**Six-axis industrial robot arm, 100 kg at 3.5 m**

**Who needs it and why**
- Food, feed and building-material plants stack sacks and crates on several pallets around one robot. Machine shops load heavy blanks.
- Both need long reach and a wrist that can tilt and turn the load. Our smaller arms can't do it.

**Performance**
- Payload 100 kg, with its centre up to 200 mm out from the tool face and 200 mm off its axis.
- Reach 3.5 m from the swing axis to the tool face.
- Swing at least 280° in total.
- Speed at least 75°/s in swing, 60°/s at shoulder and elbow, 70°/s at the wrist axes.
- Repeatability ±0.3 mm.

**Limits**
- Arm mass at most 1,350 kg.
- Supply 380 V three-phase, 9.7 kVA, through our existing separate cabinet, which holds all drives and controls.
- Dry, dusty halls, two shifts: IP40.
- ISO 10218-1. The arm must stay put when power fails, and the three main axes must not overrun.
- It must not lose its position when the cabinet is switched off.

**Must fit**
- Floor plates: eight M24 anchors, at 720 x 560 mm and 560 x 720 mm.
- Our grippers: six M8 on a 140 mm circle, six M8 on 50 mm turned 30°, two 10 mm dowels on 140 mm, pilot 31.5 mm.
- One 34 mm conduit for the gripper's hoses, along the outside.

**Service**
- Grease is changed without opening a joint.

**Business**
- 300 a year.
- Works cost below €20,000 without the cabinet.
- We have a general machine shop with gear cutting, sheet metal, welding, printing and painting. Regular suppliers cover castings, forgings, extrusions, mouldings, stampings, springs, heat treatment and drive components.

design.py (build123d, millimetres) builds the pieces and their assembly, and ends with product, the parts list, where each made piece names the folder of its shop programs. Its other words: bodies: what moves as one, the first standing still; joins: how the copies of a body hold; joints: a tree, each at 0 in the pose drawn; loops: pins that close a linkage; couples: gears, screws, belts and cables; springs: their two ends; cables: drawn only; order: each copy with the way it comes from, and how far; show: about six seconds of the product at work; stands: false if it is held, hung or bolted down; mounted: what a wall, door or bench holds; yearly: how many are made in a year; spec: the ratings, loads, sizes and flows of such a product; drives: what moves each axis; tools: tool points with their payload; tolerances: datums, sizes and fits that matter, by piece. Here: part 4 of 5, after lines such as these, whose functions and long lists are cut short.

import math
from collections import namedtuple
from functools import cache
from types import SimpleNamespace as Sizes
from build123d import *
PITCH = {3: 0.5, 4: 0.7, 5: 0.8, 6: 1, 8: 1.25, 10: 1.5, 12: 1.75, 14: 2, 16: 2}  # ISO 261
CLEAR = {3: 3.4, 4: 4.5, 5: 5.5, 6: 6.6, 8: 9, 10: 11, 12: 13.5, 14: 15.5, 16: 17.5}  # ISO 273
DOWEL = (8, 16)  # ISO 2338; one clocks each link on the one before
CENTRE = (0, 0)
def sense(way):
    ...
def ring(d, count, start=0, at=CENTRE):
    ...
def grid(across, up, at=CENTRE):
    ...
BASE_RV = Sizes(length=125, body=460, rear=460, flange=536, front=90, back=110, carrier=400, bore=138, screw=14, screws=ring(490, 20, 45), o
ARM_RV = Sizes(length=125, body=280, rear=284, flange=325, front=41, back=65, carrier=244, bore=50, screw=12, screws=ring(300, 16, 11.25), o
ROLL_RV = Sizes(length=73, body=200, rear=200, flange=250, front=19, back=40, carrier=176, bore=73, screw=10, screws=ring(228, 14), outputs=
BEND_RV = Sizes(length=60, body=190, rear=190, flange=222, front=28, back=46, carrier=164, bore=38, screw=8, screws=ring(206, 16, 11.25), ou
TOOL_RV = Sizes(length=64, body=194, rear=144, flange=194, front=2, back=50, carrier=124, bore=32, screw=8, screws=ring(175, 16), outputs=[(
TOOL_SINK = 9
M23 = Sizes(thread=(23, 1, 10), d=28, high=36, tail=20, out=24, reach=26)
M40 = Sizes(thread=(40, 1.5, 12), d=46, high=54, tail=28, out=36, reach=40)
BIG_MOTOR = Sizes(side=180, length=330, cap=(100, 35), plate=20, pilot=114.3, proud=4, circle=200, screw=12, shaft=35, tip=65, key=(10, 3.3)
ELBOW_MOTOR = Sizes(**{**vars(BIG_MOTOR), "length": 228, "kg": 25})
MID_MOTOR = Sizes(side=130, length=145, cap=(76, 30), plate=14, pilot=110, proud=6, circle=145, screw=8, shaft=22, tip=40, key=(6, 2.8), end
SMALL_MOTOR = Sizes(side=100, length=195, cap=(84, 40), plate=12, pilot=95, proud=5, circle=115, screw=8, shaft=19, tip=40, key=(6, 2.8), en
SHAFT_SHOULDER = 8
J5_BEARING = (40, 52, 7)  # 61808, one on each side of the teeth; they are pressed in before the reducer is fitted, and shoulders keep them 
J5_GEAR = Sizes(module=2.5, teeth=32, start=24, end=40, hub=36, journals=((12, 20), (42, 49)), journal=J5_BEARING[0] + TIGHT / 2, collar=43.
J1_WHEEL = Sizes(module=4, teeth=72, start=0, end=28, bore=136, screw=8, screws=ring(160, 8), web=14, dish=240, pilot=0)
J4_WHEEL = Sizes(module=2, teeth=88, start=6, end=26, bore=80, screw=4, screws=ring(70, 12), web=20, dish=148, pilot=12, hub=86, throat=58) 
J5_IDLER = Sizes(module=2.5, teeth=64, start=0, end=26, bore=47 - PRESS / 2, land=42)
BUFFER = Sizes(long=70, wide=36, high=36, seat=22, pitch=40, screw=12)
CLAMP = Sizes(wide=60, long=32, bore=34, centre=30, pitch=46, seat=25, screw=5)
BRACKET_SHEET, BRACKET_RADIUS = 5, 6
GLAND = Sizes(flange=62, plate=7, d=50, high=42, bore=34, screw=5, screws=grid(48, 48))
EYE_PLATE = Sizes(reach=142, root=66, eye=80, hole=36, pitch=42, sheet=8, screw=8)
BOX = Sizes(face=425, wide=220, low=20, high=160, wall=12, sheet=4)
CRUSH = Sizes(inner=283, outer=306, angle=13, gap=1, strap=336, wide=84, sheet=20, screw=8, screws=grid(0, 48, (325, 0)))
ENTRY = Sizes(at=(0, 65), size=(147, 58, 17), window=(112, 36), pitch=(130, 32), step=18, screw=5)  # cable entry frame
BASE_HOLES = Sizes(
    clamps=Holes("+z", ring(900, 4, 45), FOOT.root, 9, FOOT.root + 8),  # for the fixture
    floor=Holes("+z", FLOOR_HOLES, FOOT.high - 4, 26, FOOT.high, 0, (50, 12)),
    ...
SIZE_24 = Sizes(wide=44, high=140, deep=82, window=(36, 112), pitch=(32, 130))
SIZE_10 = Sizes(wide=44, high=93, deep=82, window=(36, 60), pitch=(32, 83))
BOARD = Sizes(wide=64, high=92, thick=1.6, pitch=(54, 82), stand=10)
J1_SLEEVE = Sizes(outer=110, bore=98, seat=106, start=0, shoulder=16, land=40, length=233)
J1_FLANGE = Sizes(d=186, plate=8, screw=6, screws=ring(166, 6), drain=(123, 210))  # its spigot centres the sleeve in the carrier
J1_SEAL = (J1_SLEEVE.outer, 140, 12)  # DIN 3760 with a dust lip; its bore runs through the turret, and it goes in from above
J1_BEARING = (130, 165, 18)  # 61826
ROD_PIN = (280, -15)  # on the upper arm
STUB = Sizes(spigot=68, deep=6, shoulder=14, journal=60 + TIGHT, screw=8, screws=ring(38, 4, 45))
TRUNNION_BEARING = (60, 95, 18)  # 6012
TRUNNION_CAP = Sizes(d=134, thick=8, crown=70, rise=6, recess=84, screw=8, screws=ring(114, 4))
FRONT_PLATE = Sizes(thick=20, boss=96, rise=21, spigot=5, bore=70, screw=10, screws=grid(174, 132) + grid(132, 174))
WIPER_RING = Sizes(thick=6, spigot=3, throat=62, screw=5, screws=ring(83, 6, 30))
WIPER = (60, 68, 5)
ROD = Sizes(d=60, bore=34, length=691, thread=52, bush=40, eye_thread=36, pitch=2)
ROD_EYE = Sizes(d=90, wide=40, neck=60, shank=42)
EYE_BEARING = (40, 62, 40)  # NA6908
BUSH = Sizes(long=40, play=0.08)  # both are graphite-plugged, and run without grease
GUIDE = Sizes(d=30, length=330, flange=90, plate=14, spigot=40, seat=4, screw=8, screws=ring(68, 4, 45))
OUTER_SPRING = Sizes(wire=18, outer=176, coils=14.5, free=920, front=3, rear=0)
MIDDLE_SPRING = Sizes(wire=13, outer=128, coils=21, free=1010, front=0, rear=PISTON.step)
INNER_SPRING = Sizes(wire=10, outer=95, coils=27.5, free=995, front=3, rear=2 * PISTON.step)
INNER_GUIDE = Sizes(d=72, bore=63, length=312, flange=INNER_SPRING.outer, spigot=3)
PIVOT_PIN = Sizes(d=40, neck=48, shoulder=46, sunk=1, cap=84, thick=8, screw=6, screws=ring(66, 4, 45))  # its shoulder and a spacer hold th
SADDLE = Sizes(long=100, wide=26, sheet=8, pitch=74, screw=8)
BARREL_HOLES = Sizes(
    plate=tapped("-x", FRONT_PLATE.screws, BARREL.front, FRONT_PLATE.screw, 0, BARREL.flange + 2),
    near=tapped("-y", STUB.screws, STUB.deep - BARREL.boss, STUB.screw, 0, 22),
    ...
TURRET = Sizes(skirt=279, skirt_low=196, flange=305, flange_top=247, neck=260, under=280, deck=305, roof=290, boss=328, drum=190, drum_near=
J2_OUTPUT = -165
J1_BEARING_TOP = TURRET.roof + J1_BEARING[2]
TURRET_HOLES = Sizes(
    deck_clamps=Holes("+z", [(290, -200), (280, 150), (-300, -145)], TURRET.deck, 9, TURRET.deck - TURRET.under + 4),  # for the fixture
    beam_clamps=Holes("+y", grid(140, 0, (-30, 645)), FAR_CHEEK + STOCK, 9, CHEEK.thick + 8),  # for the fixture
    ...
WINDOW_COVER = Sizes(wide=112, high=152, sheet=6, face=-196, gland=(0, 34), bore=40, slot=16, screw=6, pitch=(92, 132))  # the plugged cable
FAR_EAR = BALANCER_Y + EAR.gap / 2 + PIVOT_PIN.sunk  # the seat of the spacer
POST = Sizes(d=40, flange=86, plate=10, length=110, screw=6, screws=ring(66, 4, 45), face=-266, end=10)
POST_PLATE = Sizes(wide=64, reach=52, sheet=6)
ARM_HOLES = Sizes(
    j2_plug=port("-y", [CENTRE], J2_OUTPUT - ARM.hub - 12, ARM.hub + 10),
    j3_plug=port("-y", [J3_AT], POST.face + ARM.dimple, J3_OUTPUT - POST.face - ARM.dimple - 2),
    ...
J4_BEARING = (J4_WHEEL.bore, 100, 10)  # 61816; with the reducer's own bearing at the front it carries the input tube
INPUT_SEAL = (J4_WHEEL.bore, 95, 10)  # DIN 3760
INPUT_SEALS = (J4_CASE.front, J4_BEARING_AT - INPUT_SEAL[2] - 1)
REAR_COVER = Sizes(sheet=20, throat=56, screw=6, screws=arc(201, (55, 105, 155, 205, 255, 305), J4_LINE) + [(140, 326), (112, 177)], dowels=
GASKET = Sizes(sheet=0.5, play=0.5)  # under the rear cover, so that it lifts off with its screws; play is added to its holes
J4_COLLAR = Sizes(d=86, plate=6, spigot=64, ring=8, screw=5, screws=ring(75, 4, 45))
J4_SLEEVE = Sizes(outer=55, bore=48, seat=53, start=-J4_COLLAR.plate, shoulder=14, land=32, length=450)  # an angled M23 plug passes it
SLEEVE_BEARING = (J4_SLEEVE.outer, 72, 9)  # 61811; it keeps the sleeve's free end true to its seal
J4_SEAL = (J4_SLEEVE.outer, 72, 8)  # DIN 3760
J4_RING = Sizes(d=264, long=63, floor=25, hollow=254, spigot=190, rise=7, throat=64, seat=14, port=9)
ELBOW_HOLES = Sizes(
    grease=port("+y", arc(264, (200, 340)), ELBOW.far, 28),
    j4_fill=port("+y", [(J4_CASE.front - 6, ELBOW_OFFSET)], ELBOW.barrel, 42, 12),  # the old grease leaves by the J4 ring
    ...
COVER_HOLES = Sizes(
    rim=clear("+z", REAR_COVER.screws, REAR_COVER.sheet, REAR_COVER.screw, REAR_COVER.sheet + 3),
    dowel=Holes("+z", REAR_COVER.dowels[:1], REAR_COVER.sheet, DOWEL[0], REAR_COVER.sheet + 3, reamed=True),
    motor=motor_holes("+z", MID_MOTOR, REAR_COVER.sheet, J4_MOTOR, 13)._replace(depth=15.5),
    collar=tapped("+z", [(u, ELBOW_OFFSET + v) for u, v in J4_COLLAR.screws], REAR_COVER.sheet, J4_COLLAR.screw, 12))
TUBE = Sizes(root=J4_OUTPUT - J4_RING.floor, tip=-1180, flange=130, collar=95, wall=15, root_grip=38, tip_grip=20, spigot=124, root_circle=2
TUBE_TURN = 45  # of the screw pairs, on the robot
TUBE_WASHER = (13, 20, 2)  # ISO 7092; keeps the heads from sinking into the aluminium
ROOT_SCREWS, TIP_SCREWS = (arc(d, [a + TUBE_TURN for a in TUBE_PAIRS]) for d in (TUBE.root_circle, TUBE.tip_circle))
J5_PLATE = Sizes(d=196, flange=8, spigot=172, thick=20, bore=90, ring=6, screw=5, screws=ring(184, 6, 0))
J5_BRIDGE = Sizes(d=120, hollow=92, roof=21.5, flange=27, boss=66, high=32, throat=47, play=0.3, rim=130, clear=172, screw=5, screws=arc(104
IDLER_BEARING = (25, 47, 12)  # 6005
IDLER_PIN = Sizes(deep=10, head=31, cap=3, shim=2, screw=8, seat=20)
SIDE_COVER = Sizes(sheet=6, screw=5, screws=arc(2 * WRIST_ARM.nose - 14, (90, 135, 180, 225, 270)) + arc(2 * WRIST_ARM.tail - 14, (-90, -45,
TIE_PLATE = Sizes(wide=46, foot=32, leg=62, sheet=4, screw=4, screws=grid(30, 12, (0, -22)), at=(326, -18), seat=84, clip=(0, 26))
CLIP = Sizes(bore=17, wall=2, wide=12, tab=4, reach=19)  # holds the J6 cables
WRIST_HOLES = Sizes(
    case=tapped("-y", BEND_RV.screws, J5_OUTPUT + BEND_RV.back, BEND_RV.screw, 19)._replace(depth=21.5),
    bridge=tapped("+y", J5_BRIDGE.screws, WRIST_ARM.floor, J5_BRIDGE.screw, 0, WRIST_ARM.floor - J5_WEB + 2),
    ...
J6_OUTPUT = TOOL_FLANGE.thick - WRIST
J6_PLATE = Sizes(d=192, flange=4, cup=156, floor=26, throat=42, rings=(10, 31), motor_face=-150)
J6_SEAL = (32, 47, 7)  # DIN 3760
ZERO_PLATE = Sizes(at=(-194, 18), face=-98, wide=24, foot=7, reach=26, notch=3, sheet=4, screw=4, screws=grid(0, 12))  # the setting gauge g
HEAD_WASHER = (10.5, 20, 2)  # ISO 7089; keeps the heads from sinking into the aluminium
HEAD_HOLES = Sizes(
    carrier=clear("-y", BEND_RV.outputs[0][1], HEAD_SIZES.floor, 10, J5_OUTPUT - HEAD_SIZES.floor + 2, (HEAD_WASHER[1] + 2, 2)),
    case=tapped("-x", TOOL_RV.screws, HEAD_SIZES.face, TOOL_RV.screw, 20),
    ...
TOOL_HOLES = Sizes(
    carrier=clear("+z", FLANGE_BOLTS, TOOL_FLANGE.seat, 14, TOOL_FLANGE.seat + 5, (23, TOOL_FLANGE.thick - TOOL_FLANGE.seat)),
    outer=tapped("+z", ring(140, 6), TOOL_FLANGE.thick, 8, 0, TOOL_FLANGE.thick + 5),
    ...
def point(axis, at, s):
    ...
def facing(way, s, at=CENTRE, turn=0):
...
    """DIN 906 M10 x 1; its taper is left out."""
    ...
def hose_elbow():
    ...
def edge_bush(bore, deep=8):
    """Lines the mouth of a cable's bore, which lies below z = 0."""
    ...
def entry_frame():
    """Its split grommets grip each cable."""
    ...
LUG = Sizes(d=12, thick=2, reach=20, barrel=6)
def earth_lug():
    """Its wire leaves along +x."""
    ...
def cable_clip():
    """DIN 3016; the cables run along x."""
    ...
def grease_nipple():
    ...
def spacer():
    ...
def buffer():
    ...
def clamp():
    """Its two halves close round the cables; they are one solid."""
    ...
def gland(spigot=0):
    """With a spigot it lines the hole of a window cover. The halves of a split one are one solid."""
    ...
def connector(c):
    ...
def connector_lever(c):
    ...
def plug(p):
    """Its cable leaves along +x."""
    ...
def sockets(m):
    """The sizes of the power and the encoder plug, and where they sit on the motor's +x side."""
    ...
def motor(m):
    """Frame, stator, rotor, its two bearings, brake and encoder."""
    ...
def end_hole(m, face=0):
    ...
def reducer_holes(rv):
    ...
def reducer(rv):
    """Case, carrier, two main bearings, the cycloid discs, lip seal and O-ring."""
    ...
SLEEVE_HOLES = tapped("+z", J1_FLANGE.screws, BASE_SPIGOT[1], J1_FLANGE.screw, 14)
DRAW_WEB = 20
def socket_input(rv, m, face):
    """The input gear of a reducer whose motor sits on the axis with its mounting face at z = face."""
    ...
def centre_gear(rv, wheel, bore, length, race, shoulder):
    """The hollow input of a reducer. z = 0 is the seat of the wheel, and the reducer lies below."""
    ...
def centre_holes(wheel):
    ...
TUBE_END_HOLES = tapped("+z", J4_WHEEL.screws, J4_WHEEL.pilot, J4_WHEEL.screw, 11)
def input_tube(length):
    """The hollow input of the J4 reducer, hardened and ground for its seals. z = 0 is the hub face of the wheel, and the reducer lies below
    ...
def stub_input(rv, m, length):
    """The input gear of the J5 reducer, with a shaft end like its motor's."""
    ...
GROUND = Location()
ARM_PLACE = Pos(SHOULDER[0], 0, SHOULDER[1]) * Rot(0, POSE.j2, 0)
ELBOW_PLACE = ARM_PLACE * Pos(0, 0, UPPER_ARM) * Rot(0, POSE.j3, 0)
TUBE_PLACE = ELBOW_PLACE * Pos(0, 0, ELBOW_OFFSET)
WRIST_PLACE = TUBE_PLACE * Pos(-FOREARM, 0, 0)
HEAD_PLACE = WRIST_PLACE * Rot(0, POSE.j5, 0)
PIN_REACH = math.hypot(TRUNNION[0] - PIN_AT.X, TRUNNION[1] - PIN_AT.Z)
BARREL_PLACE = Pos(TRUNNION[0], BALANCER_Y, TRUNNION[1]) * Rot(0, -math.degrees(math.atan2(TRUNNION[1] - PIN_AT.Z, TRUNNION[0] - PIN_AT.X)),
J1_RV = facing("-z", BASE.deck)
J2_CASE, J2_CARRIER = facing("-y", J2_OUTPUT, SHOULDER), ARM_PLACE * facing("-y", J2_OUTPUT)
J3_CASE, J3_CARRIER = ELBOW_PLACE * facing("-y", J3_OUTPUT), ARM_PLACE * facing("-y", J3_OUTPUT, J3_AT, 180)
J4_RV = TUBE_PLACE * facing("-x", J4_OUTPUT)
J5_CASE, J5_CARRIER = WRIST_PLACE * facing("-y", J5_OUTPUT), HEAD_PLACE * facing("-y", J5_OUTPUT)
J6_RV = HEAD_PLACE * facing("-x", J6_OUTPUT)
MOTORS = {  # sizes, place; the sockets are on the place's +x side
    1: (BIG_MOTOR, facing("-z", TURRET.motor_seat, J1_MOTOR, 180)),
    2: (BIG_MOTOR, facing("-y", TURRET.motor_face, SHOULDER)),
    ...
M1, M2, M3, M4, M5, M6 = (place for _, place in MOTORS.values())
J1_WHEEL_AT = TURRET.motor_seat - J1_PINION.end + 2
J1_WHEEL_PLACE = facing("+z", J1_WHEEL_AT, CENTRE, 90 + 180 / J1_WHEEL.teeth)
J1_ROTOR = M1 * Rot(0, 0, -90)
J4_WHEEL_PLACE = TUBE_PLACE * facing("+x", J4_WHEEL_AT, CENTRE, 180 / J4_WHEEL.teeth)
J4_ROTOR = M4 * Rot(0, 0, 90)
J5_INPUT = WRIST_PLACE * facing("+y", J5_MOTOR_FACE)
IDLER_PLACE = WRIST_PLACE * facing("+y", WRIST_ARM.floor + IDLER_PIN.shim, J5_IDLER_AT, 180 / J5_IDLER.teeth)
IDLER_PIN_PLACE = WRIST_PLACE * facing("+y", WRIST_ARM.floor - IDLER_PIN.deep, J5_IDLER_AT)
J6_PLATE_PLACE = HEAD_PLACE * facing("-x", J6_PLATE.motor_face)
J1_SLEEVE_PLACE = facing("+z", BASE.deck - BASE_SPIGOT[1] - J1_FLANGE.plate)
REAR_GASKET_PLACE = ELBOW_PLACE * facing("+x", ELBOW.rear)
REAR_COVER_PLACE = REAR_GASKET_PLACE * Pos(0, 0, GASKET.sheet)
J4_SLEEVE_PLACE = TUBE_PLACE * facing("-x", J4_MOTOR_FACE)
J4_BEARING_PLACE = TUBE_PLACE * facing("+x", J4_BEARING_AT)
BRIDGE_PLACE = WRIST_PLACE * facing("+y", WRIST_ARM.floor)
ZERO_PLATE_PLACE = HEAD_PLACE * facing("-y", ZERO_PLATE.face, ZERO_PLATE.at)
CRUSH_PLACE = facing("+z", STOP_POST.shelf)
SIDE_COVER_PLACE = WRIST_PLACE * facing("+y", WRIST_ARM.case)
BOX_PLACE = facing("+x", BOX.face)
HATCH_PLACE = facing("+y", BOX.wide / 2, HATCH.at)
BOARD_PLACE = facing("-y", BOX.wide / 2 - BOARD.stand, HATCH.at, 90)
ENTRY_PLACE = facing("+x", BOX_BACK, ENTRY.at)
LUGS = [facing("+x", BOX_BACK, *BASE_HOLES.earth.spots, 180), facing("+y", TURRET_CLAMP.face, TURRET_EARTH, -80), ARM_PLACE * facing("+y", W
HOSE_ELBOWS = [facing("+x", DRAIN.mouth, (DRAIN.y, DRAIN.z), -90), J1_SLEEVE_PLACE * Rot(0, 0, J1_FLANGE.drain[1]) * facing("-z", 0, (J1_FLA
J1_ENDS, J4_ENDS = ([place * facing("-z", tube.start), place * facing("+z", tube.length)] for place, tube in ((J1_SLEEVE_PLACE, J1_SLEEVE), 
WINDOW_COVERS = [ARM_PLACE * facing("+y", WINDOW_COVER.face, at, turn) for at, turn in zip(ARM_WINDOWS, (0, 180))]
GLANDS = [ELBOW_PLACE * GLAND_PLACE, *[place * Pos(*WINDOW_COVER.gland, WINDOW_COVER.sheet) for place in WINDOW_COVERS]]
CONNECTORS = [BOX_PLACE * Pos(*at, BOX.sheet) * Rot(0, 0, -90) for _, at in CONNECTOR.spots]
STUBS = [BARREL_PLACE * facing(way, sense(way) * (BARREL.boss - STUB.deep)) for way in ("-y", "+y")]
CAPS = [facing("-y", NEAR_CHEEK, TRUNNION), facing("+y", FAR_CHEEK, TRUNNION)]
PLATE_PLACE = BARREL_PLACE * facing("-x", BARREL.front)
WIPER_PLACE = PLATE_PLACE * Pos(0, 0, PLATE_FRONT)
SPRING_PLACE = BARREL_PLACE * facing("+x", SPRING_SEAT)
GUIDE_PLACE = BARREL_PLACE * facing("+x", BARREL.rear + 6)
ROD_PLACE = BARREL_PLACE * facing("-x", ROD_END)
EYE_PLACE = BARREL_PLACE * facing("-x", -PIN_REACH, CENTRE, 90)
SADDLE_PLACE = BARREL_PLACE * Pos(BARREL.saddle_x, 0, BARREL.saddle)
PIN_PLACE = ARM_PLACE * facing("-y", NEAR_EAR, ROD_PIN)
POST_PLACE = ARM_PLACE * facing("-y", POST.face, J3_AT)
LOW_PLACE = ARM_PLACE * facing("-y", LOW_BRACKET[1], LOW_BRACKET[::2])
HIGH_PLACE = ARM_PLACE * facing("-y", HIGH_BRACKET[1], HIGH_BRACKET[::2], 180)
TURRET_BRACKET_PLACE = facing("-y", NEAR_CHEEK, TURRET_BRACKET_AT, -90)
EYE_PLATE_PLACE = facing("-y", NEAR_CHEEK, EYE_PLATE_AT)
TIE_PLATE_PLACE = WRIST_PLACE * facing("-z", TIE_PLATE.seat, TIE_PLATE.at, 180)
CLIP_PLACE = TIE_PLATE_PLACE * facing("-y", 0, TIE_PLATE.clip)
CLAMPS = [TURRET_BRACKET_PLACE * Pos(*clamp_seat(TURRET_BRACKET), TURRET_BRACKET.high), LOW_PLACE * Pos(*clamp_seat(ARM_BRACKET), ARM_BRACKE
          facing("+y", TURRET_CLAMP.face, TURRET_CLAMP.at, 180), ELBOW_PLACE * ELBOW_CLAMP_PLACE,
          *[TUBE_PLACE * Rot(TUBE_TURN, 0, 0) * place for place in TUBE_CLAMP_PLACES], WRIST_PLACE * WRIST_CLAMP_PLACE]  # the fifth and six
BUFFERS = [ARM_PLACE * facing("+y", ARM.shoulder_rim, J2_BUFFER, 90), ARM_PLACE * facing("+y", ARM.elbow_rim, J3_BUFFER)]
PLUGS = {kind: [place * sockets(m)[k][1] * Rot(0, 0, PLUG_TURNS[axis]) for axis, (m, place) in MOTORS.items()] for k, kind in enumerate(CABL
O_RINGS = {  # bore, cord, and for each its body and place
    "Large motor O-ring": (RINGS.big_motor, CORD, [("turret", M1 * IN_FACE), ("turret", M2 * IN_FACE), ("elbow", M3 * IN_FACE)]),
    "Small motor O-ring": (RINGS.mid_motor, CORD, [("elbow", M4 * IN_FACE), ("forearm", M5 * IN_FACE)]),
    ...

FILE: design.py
TUBE_SEATS = [TUBE_PLACE * facing(way, x, at) for way, x, spots in (("-x", TUBE.root - TUBE.root_grip, ROOT_SCREWS), ("+x", TUBE.tip + TUBE.tip_grip, TIP_SCREWS)) for at in spots]
END_WASHER = 3
END_SEATS = [(J1_ROTOR, BIG_MOTOR), (J4_ROTOR, MID_MOTOR), (M5, MID_MOTOR), (J5_INPUT, MID_MOTOR)]


def over(place, spots, z):
    return [place * Pos(*at, z) for at in spots]


def into(place, row, out=0):
    return [place * facing(row.way, row.face + sense(row.way) * out, at) for at in row.spots]


def motor_screws(k):
    m, place = MOTORS[k]
    return over(place * Rot(180, 0, 0), ring(m.circle, 4, 45), m.plate)


def case_screws(place, rv):
    return over(place, rv.screws, -rv.front - TOOL_SINK * (rv is TOOL_RV))


def draw_screw(k):
    m, place = MOTORS[k]
    return [place * Pos(0, 0, m.tip + 1 + DRAW_WEB)]


SCREWS = {  # class 12.9: size, length, body, places
    "J1 carrier screw": (16, 55, "base", into(GROUND, BASE_HOLES.carrier)),
    "J1 case screw": (14, 45, "turret", case_screws(J1_RV, BASE_RV)),
    "J1 sleeve screw": (6, 20, "base", over(J1_SLEEVE_PLACE * Rot(180, 0, 0), J1_FLANGE.screws, 0)),
    "J1 wheel screw, thread lock": (8, 25, "J1 input", over(J1_WHEEL_PLACE, J1_WHEEL.screws, J1_WHEEL.web)),
    "J1 pinion screw, thread lock": (10, 25, "J1 rotor", [J1_ROTOR * Pos(0, 0, BIG_MOTOR.tip + 1 + END_WASHER)]),
    "J1 motor screw": (12, 40, "turret", motor_screws(1)),
    "J1 buffer screw": (8, 35, "base", into(GROUND, BASE_HOLES.buffer, CRUSH.sheet)),
    "Connector plate screw, thread lock": (6, 16, "base", into(GROUND, BASE_HOLES.box, BOX.sheet)),
    "Connector screw": (4, 10, "base", over(BOX_PLACE, CONNECTOR_SCREWS, BOX.sheet + 5)),
    "Entry frame screw": (5, 25, "base", into(GROUND, BASE_HOLES.entry, ENTRY.size[2])),
    "Earth screw": (6, 12, "base", into(GROUND, BASE_HOLES.earth, LUG.thick)),
    "Turret earth screw": (6, 12, "turret", into(GROUND, TURRET_HOLES.earth, LUG.thick)),
    "Arm earth screw": (6, 12, "upper arm", into(ARM_PLACE, ARM_HOLES.earth, LUG.thick)),
    "Hatch screw": (4, 12, "base", into(GROUND, BASE_HOLES.hatch, BOX.sheet)),
    "Board screw, thread lock": (3, 6, "base", over(BOARD_PLACE, grid(*BOARD.pitch), BOARD.thick)),
    "J2 case screw": (12, 45, "turret", case_screws(J2_CASE, ARM_RV)),
    "J2 motor screw": (12, 40, "turret", motor_screws(2)),
    "J2 draw screw, thread lock": (10, 40, "J2 rotor", draw_screw(2)),
    "J2 hub screw": (12, 45, "upper arm", into(ARM_PLACE, ARM_HOLES.j2_small)),
    "J2 large hub screw": (16, 50, "upper arm", into(ARM_PLACE, ARM_HOLES.j2_big)),
    "Arm buffer screw": (12, 40, "upper arm", [p for place in BUFFERS for p in over(place, grid(BUFFER.pitch, 0), BUFFER.seat)]),
    "Front plate screw": (10, 40, "barrel", into(PLATE_PLACE, PLATE_HOLES)),
    "Wiper ring screw": (5, 16, "barrel", into(PLATE_PLACE, WIPER_HOLES, WIPER_RING.thick)),
    "Guide screw": (8, 30, "barrel", over(GUIDE_PLACE, GUIDE.screws, GUIDE.plate)),
    "Guide bar screw, thread lock": (12, 30, "barrel", over(GUIDE_PLACE, [CENTRE], GUIDE.plate)),
    "Saddle screw": (8, 20, "barrel", into(BARREL_PLACE, BARREL_HOLES.saddle, SADDLE.sheet)),
    "Trunnion screw": (8, 35, "barrel", [p for place in STUBS for p in over(place, STUB.screws, STUB_LENGTH - 10)]),
    "Trunnion cap screw": (8, 20, "turret", [p for place in CAPS for p in over(place, TRUNNION_CAP.screws, TRUNNION_CAP.thick)]),
    "Rod pin screw": (6, 18, "upper arm", over(PIN_PLACE, PIVOT_PIN.screws, PIVOT_PIN.thick)),
    "J3 case screw": (12, 45, "elbow", case_screws(J3_CASE, ARM_RV)),
    "J3 motor screw": (12, 35, "elbow", motor_screws(3)),
    "J3 draw screw, thread lock": (10, 40, "J3 rotor", draw_screw(3)),
    "J3 hub screw": (12, 45, "upper arm", into(ARM_PLACE, ARM_HOLES.j3_small)),
    "J3 large hub screw": (16, 50, "upper arm", into(ARM_PLACE, ARM_HOLES.j3_big)),
    "J4 wheel screw, thread lock": (J4_WHEEL.screw, 16, "J4 input", over(J4_WHEEL_PLACE, J4_WHEEL.screws, J4_WHEEL.web)),
    "J4 case screw": (10, 40, "elbow", case_screws(J4_RV, ROLL_RV)),
    "J4 pinion screw, thread lock": (6, 16, "J4 rotor", [J4_ROTOR * Pos(0, 0, MID_MOTOR.tip + 1 + END_WASHER)]),
    "J4 motor screw": (8, 25, "elbow", motor_screws(4)),
    "Rear cover screw": (6, 30, "elbow", into(ELBOW_PLACE, ELBOW_HOLES.cover, GASKET.sheet + REAR_COVER.sheet)),
    "J4 collar screw": (5, 16, "elbow", into(REAR_COVER_PLACE, COVER_HOLES.collar, J4_COLLAR.plate)),
    "Gland screw": (5, 14, "elbow", over(GLANDS[0], GLAND.screws, GLAND.plate)),
    "Arm gland screw, thread lock": (5, 12, "upper arm", [p for place in GLANDS[1:] for p in over(place, GLAND.screws, GLAND.plate)]),
    "Window cover screw, thread lock": (6, 16, "upper arm", into(ARM_PLACE, ARM_HOLES.covers, WINDOW_COVER.sheet)),
    "J4 ring screw": (12, 25, "forearm", into(J4_RV, RING_HOLES[0])),
    "Tube root screw": (12, 60, "forearm", [place * Pos(0, 0, TUBE_WASHER[2]) for place in TUBE_SEATS[:len(ROOT_SCREWS)]]),
    "Tube tip screw": (12, 40, "forearm", [place * Pos(0, 0, TUBE_WASHER[2]) for place in TUBE_SEATS[len(ROOT_SCREWS):]]),
    "J5 case screw": (8, 35, "forearm", case_screws(J5_CASE, BEND_RV)),
    "J5 motor screw": (8, 25, "forearm", motor_screws(5)),
    "J5 plate screw, thread lock": (5, 14, "forearm", over(M5, J5_PLATE.screws, J5_PLATE.thick - 4)),
    "J5 pinion screw, thread lock": (6, 16, "J5 rotor", [M5 * Pos(0, 0, MID_MOTOR.tip + 1 + END_WASHER)]),
    "J5 gear screw, thread lock": (6, 16, "J5 input", [J5_INPUT * Pos(0, 0, MID_MOTOR.tip + 1 + END_WASHER)]),
    "J5 bridge screw, thread lock": (5, 35, "forearm", into(WRIST_PLACE, WRIST_HOLES.bridge, J5_BRIDGE.flange)),
    "Idler screw": (8, 35, "forearm", [IDLER_PIN_PLACE * Pos(0, 0, IDLER_PIN.seat)]),
    "Side cover screw": (5, 16, "forearm", into(WRIST_PLACE, WRIST_HOLES.cover, SIDE_COVER.sheet)),
    "Tie plate screw, thread lock": (4, 12, "forearm", over(TIE_PLATE_PLACE, TIE_PLATE.screws, TIE_PLATE.sheet)),

    "Clip screw, thread lock": (4, 8, "forearm", [CLIP_PLACE * Pos(0, 0, CLIP.tab)]),
    "Head screw": (10, 30, "head", into(HEAD_PLACE, HEAD_HOLES.carrier, HEAD_WASHER[2])),
    "Zero plate screw, thread lock": (4, 12, "head", into(HEAD_PLACE, HEAD_HOLES.plate, ZERO_PLATE.sheet)),
    "J6 motor screw": (8, 25, "head", motor_screws(6)),
    "J6 draw screw, thread lock": (6, 35, "J6 rotor", draw_screw(6)),
    "J6 case screw": (8, 60, "head", case_screws(J6_RV, TOOL_RV)),
    "Flange screw, thread lock": (14, 20, "flange", into(J6_RV, TOOL_HOLES.carrier)),
    "Turret bracket screw, thread lock": (6, 16, "turret", into(GROUND, TURRET_HOLES.bracket, BRACKET_SHEET)),
    "Eye plate screw": (8, 20, "turret", into(GROUND, TURRET_HOLES.eye, EYE_PLATE.sheet)),
    "Turret clamp screw": (5, 30, "turret", over(CLAMPS[0], grid(CLAMP.pitch, 0), CLAMP.seat)),
    "Arm bracket screw, thread lock": (8, 16, "upper arm", into(ARM_PLACE, ARM_HOLES.low, BRACKET_SHEET) + into(ARM_PLACE, ARM_HOLES.high, BRACKET_SHEET)),
    "Post screw": (6, 20, "upper arm", into(ARM_PLACE, ARM_HOLES.post, POST.plate)),
    "Post plate screw": (6, 16, "upper arm", over(POST_PLACE, grid(22, 0), POST.length + POST_PLATE.sheet)),
    "Arm clamp screw": (5, 30, "upper arm", [p for place in CLAMPS[1:4] for p in over(place, grid(CLAMP.pitch, 0), CLAMP.seat)]),
    "Turret harness screw": (5, 35, "turret", over(CLAMPS[4], grid(CLAMP.pitch, 0), CLAMP.seat)),
    "Elbow harness screw": (5, 35, "elbow", over(CLAMPS[5], grid(CLAMP.pitch, 0), CLAMP.seat)),
    "Forearm clamp screw": (5, 35, "forearm", [p for place in CLAMPS[6:] for p in over(place, grid(CLAMP.pitch, 0), CLAMP.seat)])}
DOWELS = [  # body, place of its middle
    ("base", J1_RV * Pos(*BASE_RV.dowel)), ("upper arm", J2_CARRIER * Pos(*ARM_RV.dowel)), ("upper arm", J3_CARRIER * Pos(*ARM_RV.dowel)), ("forearm", J4_RV * Pos(*ROLL_RV.dowel)),
    ("forearm", *into(J4_RV, RING_HOLES[3])), ("forearm", *into(WRIST_PLACE, WRIST_HOLES.dowel)), ("head", J5_CARRIER * Pos(*BEND_RV.dowel)), ("flange", J6_RV * Pos(*TOOL_RV.dowel)),
    *[("elbow", place) for place in into(ELBOW_PLACE, ELBOW_HOLES.dowels)]]
GREASE_PLUGS = {  # each joint is filled at one hole until fresh grease leaves by the other
    "base": into(GROUND, BASE_HOLES.drain),
    "turret": into(GROUND, TURRET_HOLES.j2_grease),
    "upper arm": into(ARM_PLACE, ARM_HOLES.j2_plug) + into(ARM_PLACE, ARM_HOLES.j3_plug),
    "elbow": [place for row in (ELBOW_HOLES.grease, ELBOW_HOLES.j4_fill, ELBOW_HOLES.gear_fill, ELBOW_HOLES.gear_outlet) for place in into(ELBOW_PLACE, row)],
    "head": into(HEAD_PLACE, HEAD_HOLES.j5_grease) + into(HEAD_PLACE, HEAD_HOLES.j6_grease, -1),
    "forearm": into(WRIST_PLACE, WRIST_HOLES.grease) + into(J4_RV, RING_HOLES[5], -0.5),
    "flange": into(J6_RV, TOOL_HOLES.drain),
    "rod": into(EYE_PLACE, EYE_PORT)}
PLUG_PLACES = [place for places in GREASE_PLUGS.values() for place in places]


def screws(name):
    d, length, _, places = SCREWS[name]
    return [place * cap_screw(d, length) for place in places]


def o_rings(name):
    bore, cord, seats = O_RINGS[name]
    seal = o_ring(bore, cord)
    return [place * seal for _, place in seats]


def raised(place, levels, part):
    return [place * Pos(0, 0, z) * part for z in levels]


J5_SEATS = [end - J5_BEARING[2] for _, end in J5_GEAR.journals]
IDLER_SEATS = (0, J5_IDLER.end - IDLER_BEARING[2])
EYE_BEARING_PLACE = BARREL_PLACE * facing("+y", -ROD_EYE.wide / 2, (-PIN_REACH, 0))

if __name__ == "__main__":
    base_rv, arm_rv, roll_rv, bend_rv, tool_rv = (reducer(rv) for rv in (BASE_RV, ARM_RV, ROLL_RV, BEND_RV, TOOL_RV))
    big, short, mid, small = (motor(m) for m in (BIG_MOTOR, ELBOW_MOTOR, MID_MOTOR, SMALL_MOTOR))
    arm_input = socket_input(ARM_RV, BIG_MOTOR, J2_OUTPUT - TURRET.motor_face)
    j1_bearing, j4_bearing, j5_bearing, sleeve_bearing = (bearing(size) for size in (J1_BEARING, J4_BEARING, J5_BEARING, SLEEVE_BEARING))
    idler_bearing, trunnion_bearing, eye_bearing = (bearing(size) for size in (IDLER_BEARING, TRUNNION_BEARING, EYE_BEARING))
    j5_gear, trunnion, trunnion_cap = make_j5_gear(), make_trunnion(), make_trunnion_cap()
    end_washer = sleeve(CLEAR[MID_MOTOR.end], washer_d(MID_MOTOR), 0, END_WASHER)
    dowel, tube_washer, drain_elbow = dowel_pin(), sleeve(*TUBE_WASHER[:2], 0, TUBE_WASHER[2]), hose_elbow()
    j1_bush, j4_bush, window_cover, harness_gland = edge_bush(J1_SLEEVE.bore), edge_bush(J4_SLEEVE.bore), make_window_cover(), gland(WINDOW_COVER.sheet + 2)
    head_washer, lug = sleeve(*HEAD_WASHER[:2], 0, HEAD_WASHER[2]), earth_lug()
    main_plug, motor_plug, socket, lever, board_spacer = plug(M40), plug(M23), connector(SIZE_10), connector_lever(SIZE_10), spacer()
    conduit_clamp, stop_buffer, filler, nipple = clamp(), buffer(), grease_plug(), grease_nipple()
    assembly = Compound(children=[
        GROUND * make_base(),  # Base-1
        GROUND * make_turret(),  # Turret-1
        ARM_PLACE * make_upper_arm(),  # Upper arm-1
        ELBOW_PLACE * make_elbow_housing(),  # Elbow housing-1
        TUBE_PLACE * Rot(TUBE_TURN, 0, 0) * make_forearm_tube(),  # Forearm tube-1
        WRIST_PLACE * make_wrist_arm(),  # Wrist arm-1
        HEAD_PLACE * make_wrist_head(),  # Wrist head-1
        J6_RV * make_tool_flange(),  # Tool flange-1
        J1_RV * base_rv.case,  # J1 reducer case-1
        J1_RV * base_rv.carrier,  # J1 reducer carrier-1
        *raised(J1_RV, base_rv.seats, base_rv.bearing),  # J1 reducer main bearing
        *raised(J1_RV, base_rv.discs, base_rv.disc),  # J1 reducer cycloid disc
        J1_RV * base_rv.seal,  # J1 reducer lip seal-1
        J1_RV * base_rv.o_ring,  # J1 reducer O-ring-1
        J2_CASE * arm_rv.case,  # Arm reducer case-1
        J2_CARRIER * arm_rv.carrier,  # Arm reducer carrier-1
        *raised(J2_CARRIER, arm_rv.seats, arm_rv.bearing),  # Arm reducer main bearing
        *raised(J2_CARRIER, arm_rv.discs, arm_rv.disc),  # Arm reducer cycloid disc
        J2_CASE * arm_rv.seal,  # Arm reducer lip seal-1
        J2_CASE * arm_rv.o_ring,  # Arm reducer O-ring-1
        J3_CASE * arm_rv.case,  # Arm reducer case-2
        J3_CARRIER * arm_rv.carrier,  # Arm reducer carrier-2
        *raised(J3_CARRIER, arm_rv.seats, arm_rv.bearing),  # Arm reducer main bearing
        *raised(J3_CARRIER, arm_rv.discs, arm_rv.disc),  # Arm reducer cycloid disc
        J3_CASE * arm_rv.seal,  # Arm reducer lip seal-2
        J3_CASE * arm_rv.o_ring,  # Arm reducer O-ring-2
        J4_RV * roll_rv.case,  # J4 reducer case-1
        J4_RV * roll_rv.carrier,  # J4 reducer carrier-1
        *raised(J4_RV, roll_rv.seats, roll_rv.bearing),  # J4 reducer main bearing
        *raised(J4_RV, roll_rv.discs, roll_rv.disc),  # J4 reducer cycloid disc
        J4_RV * roll_rv.seal,  # J4 reducer lip seal-1
        J4_RV * roll_rv.o_ring,  # J4 reducer O-ring-1
        J5_CASE * bend_rv.case,  # J5 reducer case-1
        J5_CARRIER * bend_rv.carrier,  # J5 reducer carrier-1
        *raised(J5_CARRIER, bend_rv.seats, bend_rv.bearing),  # J5 reducer main bearing
        *raised(J5_CARRIER, bend_rv.discs, bend_rv.disc),  # J5 reducer cycloid disc
        J5_CASE * bend_rv.seal,  # J5 reducer lip seal-1
        J5_CASE * bend_rv.o_ring,  # J5 reducer O-ring-1
        J6_RV * tool_rv.case,  # J6 reducer case-1
        J6_RV * tool_rv.carrier,  # J6 reducer carrier-1
        *raised(J6_RV, tool_rv.seats, tool_rv.bearing),  # J6 reducer main bearing
        *raised(J6_RV, tool_rv.discs, tool_rv.disc),  # J6 reducer cycloid disc
        J6_RV * tool_rv.seal,  # J6 reducer lip seal-1
        J6_RV * tool_rv.o_ring,  # J6 reducer O-ring-1
        J1_WHEEL_PLACE * centre_gear(BASE_RV, J1_WHEEL, J1_SLEEVE.outer + 6, 100, J1_BEARING, TURRET.roof - J1_WHEEL_AT),  # J1 reducer input gear-1
        J2_CASE * arm_input,  # Arm reducer input gear-1
        J3_CASE * Rot(0, 0, -90) * arm_input,  # Arm reducer input gear-2
        J4_WHEEL_PLACE * input_tube(332),  # J4 reducer input gear-1
        J5_INPUT * stub_input(BEND_RV, MID_MOTOR, 26),  # J5 reducer input gear-1
        J6_RV * Rot(0, 0, 180) * socket_input(TOOL_RV, SMALL_MOTOR, J6_OUTPUT - J6_PLATE.motor_face),  # J6 reducer input gear-1
        M1 * big.frame,  # Main motor frame-1
        M1 * big.stator,  # Main motor stator-1
        M1 * big.brake,  # Main motor brake-1
        M1 * big.encoder,  # Main motor encoder-1
        J1_ROTOR * big.rotor,  # Main motor rotor-1
        *raised(M1, big.seats, big.bearing),  # Main motor bearing
        M2 * big.frame,  # Main motor frame-2
        M2 * big.stator,  # Main motor stator-2
        M2 * big.brake,  # Main motor brake-2
        M2 * big.encoder,  # Main motor encoder-2
        M2 * big.rotor,  # Main motor rotor-2
        *raised(M2, big.seats, big.bearing),  # Main motor bearing
        M3 * short.frame,  # Elbow motor frame-1
        M3 * short.stator,  # Elbow motor stator-1
        M3 * short.brake,  # Elbow motor brake-1
        M3 * short.encoder,  # Elbow motor encoder-1
        M3 * short.rotor,  # Elbow motor rotor-1
        *raised(M3, short.seats, short.bearing),  # Elbow motor bearing
        M4 * mid.frame,  # Forearm motor frame-1
        M4 * mid.stator,  # Forearm motor stator-1
        M4 * mid.brake,  # Forearm motor brake-1
        M4 * mid.encoder,  # Forearm motor encoder-1
        J4_ROTOR * mid.rotor,  # Forearm motor rotor-1
        *raised(M4, mid.seats, mid.bearing),  # Forearm motor bearing
        M5 * mid.frame,  # Forearm motor frame-2
        M5 * mid.stator,  # Forearm motor stator-2
        M5 * mid.brake,  # Forearm motor brake-2
        M5 * mid.encoder,  # Forearm motor encoder-2
        M5 * mid.rotor,  # Forearm motor rotor-2
        *raised(M5, mid.seats, mid.bearing),  # Forearm motor bearing
        M6 * small.frame,  # Flange motor frame-1
        M6 * small.stator,  # Flange motor stator-1
        M6 * small.brake,  # Flange motor brake-1
        M6 * small.encoder,  # Flange motor encoder-1
        M6 * small.rotor,  # Flange motor rotor-1
        *raised(M6, small.seats, small.bearing),  # Flange motor bearing
        *[place * main_plug for place in PLUGS["power"][:3]],  # Main power plug
        *[place * motor_plug for place in PLUGS["power"][3:]],  # Power plug
        *[place * motor_plug for place in PLUGS["encoder"]],  # Encoder plug
        J1_ROTOR * make_j1_pinion(),  # J1 pinion-1
        J1_WHEEL_PLACE * make_j1_wheel(),  # J1 wheel-1
        J4_ROTOR * make_j4_pinion(),  # J4 pinion-1
        J4_WHEEL_PLACE * make_j4_wheel(),  # J4 wheel-1
        *[place * j5_gear for place in (M5, J5_INPUT)],  # J5 gear
        IDLER_PLACE * make_j5_idler(),  # J5 idler-1
        J1_ROTOR * Pos(0, 0, BIG_MOTOR.tip + 1) * sleeve(CLEAR[BIG_MOTOR.end], washer_d(BIG_MOTOR), 0, END_WASHER),  # Large end washer-1
        *[place * Pos(0, 0, m.tip + 1) * end_washer for place, m in END_SEATS[1:]],  # End washer
        IDLER_PIN_PLACE * make_idler_pin(),  # Idler pin-1
        *raised(IDLER_PLACE, IDLER_SEATS, idler_bearing[0]),  # Idler bearing inner ring
        *raised(IDLER_PLACE, IDLER_SEATS, idler_bearing[1]),  # Idler bearing outer ring
        *raised(IDLER_PLACE, (-IDLER_PIN.shim, IDLER_BEARING[2]), sleeve(IDLER_BEARING[0], IDLER_PIN.head, 0, IDLER_PIN.shim)),  # Idler shim
        J1_SLEEVE_PLACE * make_j1_sleeve(),  # J1 sleeve-1
        J1_SLEEVE_PLACE * make_j1_sleeve_flange(),  # J1 sleeve flange-1
        Pos(0, 0, J1_BEARING_TOP + 2) * sleeve(J1_SEAL[0], J1_SEAL[1], 0, J1_SEAL[2]),  # J1 sleeve seal-1
        Pos(0, 0, TURRET.roof) * j1_bearing[0],  # J1 input bearing inner ring-1
        Pos(0, 0, TURRET.roof) * j1_bearing[1],  # J1 input bearing outer ring-1
        *raised(J5_INPUT, J5_SEATS, j5_bearing[0]),  # J5 input bearing inner ring
        *raised(J5_INPUT, J5_SEATS, j5_bearing[1]),  # J5 input bearing outer ring
        BRIDGE_PLACE * make_j5_bearing_bridge(),  # J5 bearing bridge-1
        J4_SLEEVE_PLACE * make_j4_sleeve(),  # J4 sleeve-1
        J4_SLEEVE_PLACE * make_j4_sleeve_collar(),  # J4 sleeve collar-1
        *[place * j1_bush for place in J1_ENDS],  # J1 edge grommet
        *[place * j4_bush for place in J4_ENDS],  # J4 edge grommet
        *[place * drain_elbow for place in HOSE_ELBOWS],  # Hose elbow
        J4_RV * Pos(0, 0, J4_SEAL_AT) * sleeve(J4_SEAL[0], J4_SEAL[1], 0, J4_SEAL[2]),  # J4 sleeve seal-1
        J4_RV * Pos(0, 0, J4_RING.seat) * sleeve_bearing[0],  # J4 sleeve bearing inner ring-1
        J4_RV * Pos(0, 0, J4_RING.seat) * sleeve_bearing[1],  # J4 sleeve bearing outer ring-1
        *raised(TUBE_PLACE * facing("+x", 0), INPUT_SEALS, sleeve(INPUT_SEAL[0], INPUT_SEAL[1], 0, INPUT_SEAL[2])),  # J4 input seal
        J4_BEARING_PLACE * j4_bearing[0],  # J4 input bearing inner ring-1
        J4_BEARING_PLACE * j4_bearing[1],  # J4 input bearing outer ring-1
        J4_RV * make_j4_ring(),  # J4 ring-1
        REAR_GASKET_PLACE * make_rear_cover_gasket(),  # Rear cover gasket-1
        REAR_COVER_PLACE * make_rear_cover(),  # Rear cover-1
        M5 * make_j5_motor_plate(),  # J5 motor plate-1
        J6_PLATE_PLACE * make_j6_motor_plate(),  # J6 motor plate-1
        J6_PLATE_PLACE * Pos(0, 0, SHAFT_SHOULDER) * sleeve(J6_SEAL[0], J6_SEAL[1], 0, J6_SEAL[2]),  # J6 input seal-1
        SIDE_COVER_PLACE * make_side_cover(),  # Side cover-1
        TIE_PLATE_PLACE * make_tie_plate(),  # Tie plate-1
        CLIP_PLACE * cable_clip(),  # Cable clip-1
        *[place * tube_washer for place in TUBE_SEATS],  # Tube washer
        *[place * head_washer for place in into(HEAD_PLACE, HEAD_HOLES.carrier)],  # Head washer
        ZERO_PLATE_PLACE * make_zero_plate(),  # Zero plate-1
        BARREL_PLACE * make_balancer_barrel(),  # Balancer barrel-1
        PLATE_PLACE * make_front_plate(),  # Front plate-1
        PLATE_PLACE * Pos(0, 0, INNER_GUIDE.spigot - FRONT_PLATE.spigot) * sleeve(ROD.d, FRONT_PLATE.bore, 0, BUSH.long),  # Front bush-1
        WIPER_PLACE * make_wiper_ring(),  # Wiper ring-1
        WIPER_PLACE * Pos(0, 0, WIPER_RING.thick - WIPER[2]) * sleeve(ROD.d - BUSH.play, WIPER[1], 0, WIPER[2]),  # Rod wiper-1
        GUIDE_PLACE * make_guide_bar(),  # Guide bar-1
        GUIDE_PLACE * make_guide_cap(),  # Guide cap-1
        ROD_PLACE * make_piston_rod(),  # Piston rod-1
        ROD_PLACE * make_piston(),  # Piston-1
        ROD_PLACE * sleeve(GUIDE.d + BUSH.play, ROD.bush, 0, BUSH.long),  # Rod bush-1
        EYE_PLACE * make_rod_eye(),  # Rod eye-1
        SPRING_PLACE * Pos(0, 0, OUTER_SPRING.front) * make_outer_spring(),  # Outer spring-1
        SPRING_PLACE * Pos(0, 0, MIDDLE_SPRING.front) * make_middle_spring(),  # Middle spring-1
        SPRING_PLACE * Pos(0, 0, INNER_SPRING.front) * make_inner_spring(),  # Inner spring-1
        SPRING_PLACE * make_outer_spring_guide(),  # Outer spring guide-1
        SPRING_PLACE * make_inner_spring_guide(),  # Inner spring guide-1
        SADDLE_PLACE * make_saddle_strap(),  # Saddle strap-1
        *[place * trunnion for place in STUBS],  # Trunnion
        *[place * Pos(0, 0, STUB.shoulder) * trunnion_bearing[0] for place in STUBS],  # Trunnion bearing inner ring
        *[place * Pos(0, 0, STUB.shoulder) * trunnion_bearing[1] for place in STUBS],  # Trunnion bearing outer ring
        *[place * trunnion_cap for place in CAPS],  # Trunnion cap
        PIN_PLACE * make_rod_pin(),  # Rod pin-1
        ARM_PLACE * facing("-y", FAR_EAR, ROD_PIN) * make_pin_spacer(),  # Pin spacer-1
        EYE_BEARING_PLACE * eye_bearing[0],  # Eye bearing inner ring-1
        EYE_BEARING_PLACE * eye_bearing[1],  # Eye bearing outer ring-1
        BOX_PLACE * make_connector_plate(),  # Connector plate-1
        CONNECTORS[0] * connector(SIZE_24),  # Main connector-1
        CONNECTORS[0] * connector_lever(SIZE_24),  # Main connector lever-1
        *[place * socket for place in CONNECTORS[1:]],  # Connector
        *[place * lever for place in CONNECTORS[1:]],  # Connector lever
        HATCH_PLACE * make_battery_hatch(),  # Battery hatch-1
        ENTRY_PLACE * entry_frame(),  # Cable entry frame-1
        *[place * lug for place in LUGS],  # Earth lug
        *[place * board_spacer for place in over(BOARD_PLACE, grid(*BOARD.pitch), -BOARD.stand)],  # Board spacer
        BOARD_PLACE * make_battery_board(),  # Battery board-1
        TURRET_BRACKET_PLACE * make_turret_bracket(),  # Turret bracket-1
        EYE_PLATE_PLACE * make_eye_plate(),  # Eye plate-1
        LOW_PLACE * make_low_bracket(),  # Low bracket-1
        HIGH_PLACE * make_high_bracket(),  # High bracket-1
        POST_PLACE * make_clamp_post(),  # Clamp post-1
        POST_PLACE * Pos(0, 0, POST.length) * make_post_plate(),  # Post plate-1
        *[place * conduit_clamp for place in CLAMPS],  # Conduit clamp
        *[place * window_cover for place in WINDOW_COVERS],  # Window cover
        *[place * harness_gland for place in GLANDS[1:]],  # Harness gland
        GLANDS[0] * gland(),  # Conduit gland-1
        CRUSH_PLACE * make_j1_crush_buffer(),  # J1 crush buffer-1
        *[place * stop_buffer for place in BUFFERS],  # Stop buffer
        *[place * Pos(0, 0, -DOWEL[1] / 2) * dowel for _, place in DOWELS],  # Dowel
        *[place * filler for place in PLUG_PLACES],  # Grease plug
        *[place * nipple for place in into(GROUND, TURRET_HOLES.nipples)],  # Grease nipple
        *o_rings("Large motor O-ring"),  # Large motor O-ring
        *o_rings("Small motor O-ring"),  # Small motor O-ring
        *o_rings("Hub O-ring"),  # Hub O-ring
        *o_rings("Output O-ring"),  # Output O-ring
        *o_rings("J1 sleeve O-ring"),  # J1 sleeve O-ring
        *o_rings("J4 collar O-ring"),  # J4 collar O-ring
        *o_rings("J5 plate O-ring"),  # J5 plate O-ring
        *o_rings("J6 plate O-ring"),  # J6 plate O-ring
        *o_rings("Flange O-ring"),  # Flange O-ring
        *screws("J1 carrier screw"),  # J1 carrier screw
        *screws("J1 case screw"),  # J1 case screw
        *screws("J1 sleeve screw"),  # J1 sleeve screw
        *screws("J1 wheel screw, thread lock"),  # J1 wheel screw, thread lock
        *screws("J1 pinion screw, thread lock"),  # J1 pinion screw, thread lock
        *screws("J1 motor screw"),  # J1 motor screw
        *screws("J1 buffer screw"),  # J1 buffer screw
        *screws("Connector plate screw, thread lock"),  # Connector plate screw, thread lock
        *screws("Connector screw"),  # Connector screw
        *screws("Entry frame screw"),  # Entry frame screw
        *screws("Earth screw"),  # Earth screw
        *screws("Turret earth screw"),  # Turret earth screw
        *screws("Arm earth screw"),  # Arm earth screw
        *screws("Hatch screw"),  # Hatch screw
        *screws("Board screw, thread lock"),  # Board screw, thread lock
        *screws("J2 case screw"),  # J2 case screw
        *screws("J2 motor screw"),  # J2 motor screw
        *screws("J2 draw screw, thread lock"),  # J2 draw screw, thread lock
        *screws("J2 hub screw"),  # J2 hub screw
        *screws("J2 large hub screw"),  # J2 large hub screw
        *screws("Arm buffer screw"),  # Arm buffer screw
        *screws("Front plate screw"),  # Front plate screw
        *screws("Wiper ring screw"),  # Wiper ring screw
        *screws("Guide screw"),  # Guide screw
        *screws("Guide bar screw, thread lock"),  # Guide bar screw, thread lock
        *screws("Saddle screw"),  # Saddle screw
        *screws("Trunnion screw"),  # Trunnion screw
        *screws("Trunnion cap screw"),  # Trunnion cap screw
        *screws("Rod pin screw"),  # Rod pin screw
        *screws("J3 case screw"),  # J3 case screw
        *screws("J3 motor screw"),  # J3 motor screw
        *screws("J3 draw screw, thread lock"),  # J3 draw screw, thread lock
        *screws("J3 hub screw"),  # J3 hub screw
        *screws("J3 large hub screw"),  # J3 large hub screw
        *screws("J4 wheel screw, thread lock"),  # J4 wheel screw, thread lock
        *screws("J4 case screw"),  # J4 case screw
        *screws("J4 pinion screw, thread lock"),  # J4 pinion screw, thread lock
        *screws("J4 motor screw"),  # J4 motor screw
        *screws("Rear cover screw"),  # Rear cover screw
        *screws("J4 collar screw"),  # J4 collar screw
        *screws("Gland screw"),  # Gland screw
        *screws("Arm gland screw, thread lock"),  # Arm gland screw, thread lock
        *screws("Window cover screw, thread lock"),  # Window cover screw, thread lock
        *screws("J4 ring screw"),  # J4 ring screw
        *screws("Tube root screw"),  # Tube root screw
        *screws("Tube tip screw"),  # Tube tip screw
        *screws("J5 case screw"),  # J5 case screw
        *screws("J5 motor screw"),  # J5 motor screw
        *screws("J5 plate screw, thread lock"),  # J5 plate screw, thread lock
        *screws("J5 pinion screw, thread lock"),  # J5 pinion screw, thread lock
        *screws("J5 gear screw, thread lock"),  # J5 gear screw, thread lock
        *screws("J5 bridge screw, thread lock"),  # J5 bridge screw, thread lock
        *screws("Idler screw"),  # Idler screw
        *screws("Side cover screw"),  # Side cover screw
        *screws("Tie plate screw, thread lock"),  # Tie plate screw, thread lock
        *screws("Clip screw, thread lock"),  # Clip screw, thread lock
        *screws("Head screw"),  # Head screw
        *screws("Zero plate screw, thread lock"),  # Zero plate screw, thread lock
        *screws("J6 motor screw"),  # J6 motor screw
        *screws("J6 draw screw, thread lock"),  # J6 draw screw, thread lock
        *screws("J6 case screw"),  # J6 case screw
        *screws("Flange screw, thread lock"),  # Flange screw, thread lock
        *screws("Turret bracket screw, thread lock"),  # Turret bracket screw, thread lock
        *screws("Eye plate screw"),  # Eye plate screw
        *screws("Turret clamp screw"),  # Turret clamp screw
        *screws("Arm bracket screw, thread lock"),  # Arm bracket screw, thread lock
        *screws("Post screw"),  # Post screw
        *screws("Post plate screw"),  # Post plate screw
        *screws("Arm clamp screw"),  # Arm clamp screw
        *screws("Turret harness screw"),  # Turret harness screw
        *screws("Elbow harness screw"),  # Elbow harness screw
        *screws("Forearm clamp screw"),  # Forearm clamp screw
    ])


# ---- The product
IRON, LIGHT, GEAR_STEEL, STEEL, SHEET, PLATE = "ductile iron", "aluminium A356", "case-hardening steel 16MnCr5", "steel C45", "mild steel S235", "aluminium 5052-H32"
RED, BLACK, BLACKED = "#ee1c25 paint", "#1d1d1f paint", "blackened steel"
SPRINGS = {"Inner spring": INNER_SPRING, "Middle spring": MIDDLE_SPRING, "Outer spring": OUTER_SPRING}  # oil-tempered 54SiCr6, shot peened and preset
# Before they are machined, the iron castings are stress relieved and the aluminium ones brought to T6; no step says so
MADE = {
    "Base": (IRON, BLACK), "Turret": (IRON, RED), "Upper arm": (IRON, RED), "Elbow housing": (IRON, RED),
    "Forearm tube": (LIGHT, RED), "Wrist arm": (LIGHT, RED), "Wrist head": (LIGHT, RED), "Balancer barrel": (IRON, BLACK), "Front plate": (IRON, BLACK),
    **{name: (GEAR_STEEL, "steel") for name in ("J1 pinion", "J1 wheel", "J4 pinion", "J4 wheel", "J5 gear", "J5 idler")},
    **{name: (STEEL, BLACKED) for name in ("Tool flange", "J4 ring", "Guide cap", "Idler pin", "Trunnion", "Trunnion cap", "Rod pin", "Rod eye", "Piston", "Clamp post")},
    "Guide bar": ("hardened shaft steel", "steel"), "Piston rod": (STEEL, BLACKED),
    **{name: (STEEL, BLACKED) for name in ("J1 sleeve", "J1 sleeve flange", "J4 sleeve", "J4 sleeve collar")}, "Rear cover": (PLATE, "black anodised"),
    **{name: ("aluminium 6061-T6", "black anodised") for name in ("J5 motor plate", "J6 motor plate")},
    **{name: ("acetal (POM)", "black plastic") for name in ("Outer spring guide", "Inner spring guide")},
    **{name: ("spring steel", BLACKED) for name in SPRINGS},
    **{name: (SHEET, BLACK) for name in ("Window cover", "Connector plate", "Battery hatch", "Eye plate", "Saddle strap", "Post plate", "Low bracket", "High bracket", "Turret bracket", "Tie plate")},
    "Side cover": (PLATE, BLACK), "Battery board": ("FR4", "green"), "J1 crush buffer": (PLATE, "black anodised"), "J5 bearing bridge": ("aluminium 6061-T6", "aluminium"),
    "Wiper ring": (STEEL, BLACKED), "Pin spacer": (STEEL, BLACKED), "Zero plate": (SHEET, BLACKED),
    "Rear cover gasket": ("card", "dark grey card")}  # oil-proof gasket paper, cellulose bound with NBR

def threads(*rows):
    return [{"male": False, "d": row.thread[0], "pitch": PITCH[row.thread[0]], "from": list(point("z", at, row.face)), "to": list(point("z", at, row.face - row.thread[1]))} for row in rows for at in row.spots]


def thread(male, d, pitch, a, b, place=GROUND):
    return {"male": male, "d": d, "pitch": pitch, "from": spot(place, 0, 0, a), "to": spot(place, 0, 0, b)}


def spot(place, *at):
    return [round(v, 3) for v in (place * Pos(*at)).position]


def way(place, *along):
    return [round(v, 6) for v in ((place * Pos(*along)).position - place.position).normalized()]


def part(bought, material, finish, kg, holes=()):
    return {"bought": bought, "material": material, "finish": finish, "grams": round(kg * 1000), **({"threads": holes} if holes else {})}


def reducer_parts(name, rv, bought, input_holes=()):
    return {
        f"{name} case": part(bought, "steel", BLACKED, rv.kg.case),
        f"{name} carrier": part(bought, "steel", "steel", rv.kg.carrier, threads(*reducer_holes(rv), *[SLEEVE_HOLES] * (rv is BASE_RV))),
        f"{name} main bearing": part(bought, "steel", "steel", rv.kg.bearing),
        f"{name} cycloid disc": part(bought, "steel", "steel", rv.kg.disc),
        f"{name} lip seal": part(bought, "rubber NBR", "black rubber", rv.kg.seal),
        f"{name} O-ring": part(bought, "rubber NBR", "black rubber", rv.rear / 36000),
        f"{name} input gear": part(bought, "steel", "steel", rv.kg.gear, input_holes)}


def motor_parts(name, m, bought):
    return {
        f"{name} frame": part(bought, "aluminium", BLACK, 0.32 * m.kg, [thread(True, *size.thread[:2], 0, size.thread[2], place) for size, place in sockets(m)]),
        f"{name} stator": part(bought, "steel", "copper", 0.28 * m.kg),
        f"{name} rotor": part(bought, "steel", "steel", 0.26 * m.kg, threads(end_hole(m))),
        f"{name} brake": part(bought, "steel", "zinc steel", 0.115 * m.kg),
        f"{name} encoder": part(bought, "aluminium", "green plastic", 0.01 * m.kg),
        f"{name} bearing": part(bought, "steel", "steel", 0.0075 * m.kg)}


def plug_part(bought, size, kg):
    return part(bought, "zinc", BLACK, kg, [thread(False, *size.thread[:2], 0, size.thread[2] + 1)])


def connector_parts(name, bought, kg):
    return {name: part(bought, "aluminium", BLACK, kg), f"{name} lever": part(bought, "steel", "zinc steel", 0.16 * kg)}


def rings(name, bought, kg):
    return {f"{name} inner ring": part(bought, "steel", "steel", 0.35 * kg), f"{name} outer ring": part(bought, "steel", "steel", 0.65 * kg)}


# The 180 frames give their rated torque up to 1500 rpm, which is 53 degrees a second at J2 and J3, and 3830 and 3130 N m at the full 70. Before they speed up,
# J2 has at most 4370 N m to hold beside its balancer (4610 with the load's centre 250 out), and J3 3560.
# With the friction of its reducer, each brake holds three times the most that its joint has to.
SERVO = "AC servo motor 400 V {} with oil seal, thermal protector, 24 V spring brake {} N m and multi-turn absolute encoder"
BOUGHT = {
    **reducer_parts("J1 reducer", BASE_RV, "hollow cycloidal reducer, RV-500C class, 37.34:1, 4900 N m", threads(centre_holes(J1_WHEEL))),
    **reducer_parts("Arm reducer", ARM_RV, "cycloidal reducer, RV-500N class, 171:1, 4900 N m"),
    # J4 bears 2500 N m of tilt at rest with the load at the tool face, and 2700 with its centre far out. This class takes 3920 on the ramps, to which the controller holds them (3 rad/s2 at J3 with the full load), and 7840 in an emergency stop
    **reducer_parts("J4 reducer", ROLL_RV, "hollow cycloidal reducer, RV-120C class, 36.75:1, 1176 N m", threads(TUBE_END_HOLES)),
    **reducer_parts("J5 reducer", BEND_RV, "cycloidal reducer, RV-80E class, 121:1, 784 N m", threads(end_hole(MID_MOTOR))),
    **reducer_parts("J6 reducer", TOOL_RV, "cycloidal reducer, RV-40E class, 105:1, 412 N m"),
    **motor_parts("Main motor", BIG_MOTOR, SERVO.format("5.5 kW 35 N m, up to 3000 rpm,", 72.6)),
    **motor_parts("Elbow motor", ELBOW_MOTOR, SERVO.format("4.5 kW 28.6 N m, up to 3000 rpm,", 55)),
    **motor_parts("Forearm motor", MID_MOTOR, SERVO.format("1.6 kW 7.7 N m 2000 rpm", 19.6)),
    **motor_parts("Flange motor", SMALL_MOTOR, SERVO.format("1.5 kW 4.8 N m 3000 rpm", 10)),
    **rings("J1 input bearing", "ball bearing 61826, 130 x 165 x 18", 0.93), **rings("J5 input bearing", "ball bearing 61808, 40 x 52 x 7", 0.034),
    **rings("Idler bearing", "BEARING 6005", 0.08), **rings("J4 input bearing", "ball bearing 61816, 80 x 100 x 10", 0.15), **rings("J4 sleeve bearing", "ball bearing 61811, 55 x 72 x 9", 0.083),
    **rings("Trunnion bearing", "ball bearing 6012-2RS, 60 x 95 x 18", 0.42), **rings("Eye bearing", "sealed needle bearing with grease groove, NA6908 size, 40 x 62 x 40", 0.43),
    "Main power plug": plug_part("keyed M40 angled motor plug with cord grip, 6 poles, 630 V 70 A", M40, 0.3),
    "Power plug": plug_part("keyed M23 angled motor plug with cord grip, 6 poles, 630 V 30 A", M23, 0.06),
    "Encoder plug": plug_part("keyed M23 angled encoder plug with cord grip, 12 poles", M23, 0.05),
    "Large end washer": part("shaft end washer 11 x 45 x 3", "steel", "steel", 0.035), "End washer": part("shaft end washer 6.6 x 28 x 3", "steel", "steel", 0.014),
    "Idler shim": part("support washer 25 x 31 x 2", "steel", "steel", 0.004),
    "J1 sleeve seal": part("shaft seal DIN 3760 110 x 140 x 12", "rubber NBR", "black rubber", 0.1), "J4 sleeve seal": part("shaft seal DIN 3760 55 x 72 x 8", "rubber NBR", "black rubber", 0.025),
    "J6 input seal": part("shaft seal DIN 3760 32 x 47 x 7", "rubber NBR", "black rubber", 0.012), "J4 input seal": part("shaft seal DIN 3760 80 x 95 x 10", "rubber NBR", "black rubber", 0.03),
    "Rod wiper": part("metal-cased rod wiper 60 x 68 x 5", "rubber NBR", "black rubber", 0.008),
    "Front bush": part("self-lubricating bronze bush with graphite plugs, 60 x 70 x 40", "bronze", "bronze", 0.31), "Rod bush": part("self-lubricating bronze bush with graphite plugs, 30 x 40 x 40", "bronze", "bronze", 0.17),
    **{name: {"bought": f"ORING {bore}x{cord}", "material": "rubber NBR", "finish": "black rubber"} for name, (bore, cord, _) in O_RINGS.items()},
    "J1 edge grommet": part("split edge grommet for a bore of 98", "rubber NBR", "black rubber", 0.016), "J4 edge grommet": part("split edge grommet for a bore of 48", "rubber NBR", "black rubber", 0.008),
    "Cable entry frame": part("split cable entry frame, size 24, with a grommet and cord grip for each cable", "PA6", "black plastic", 0.14),
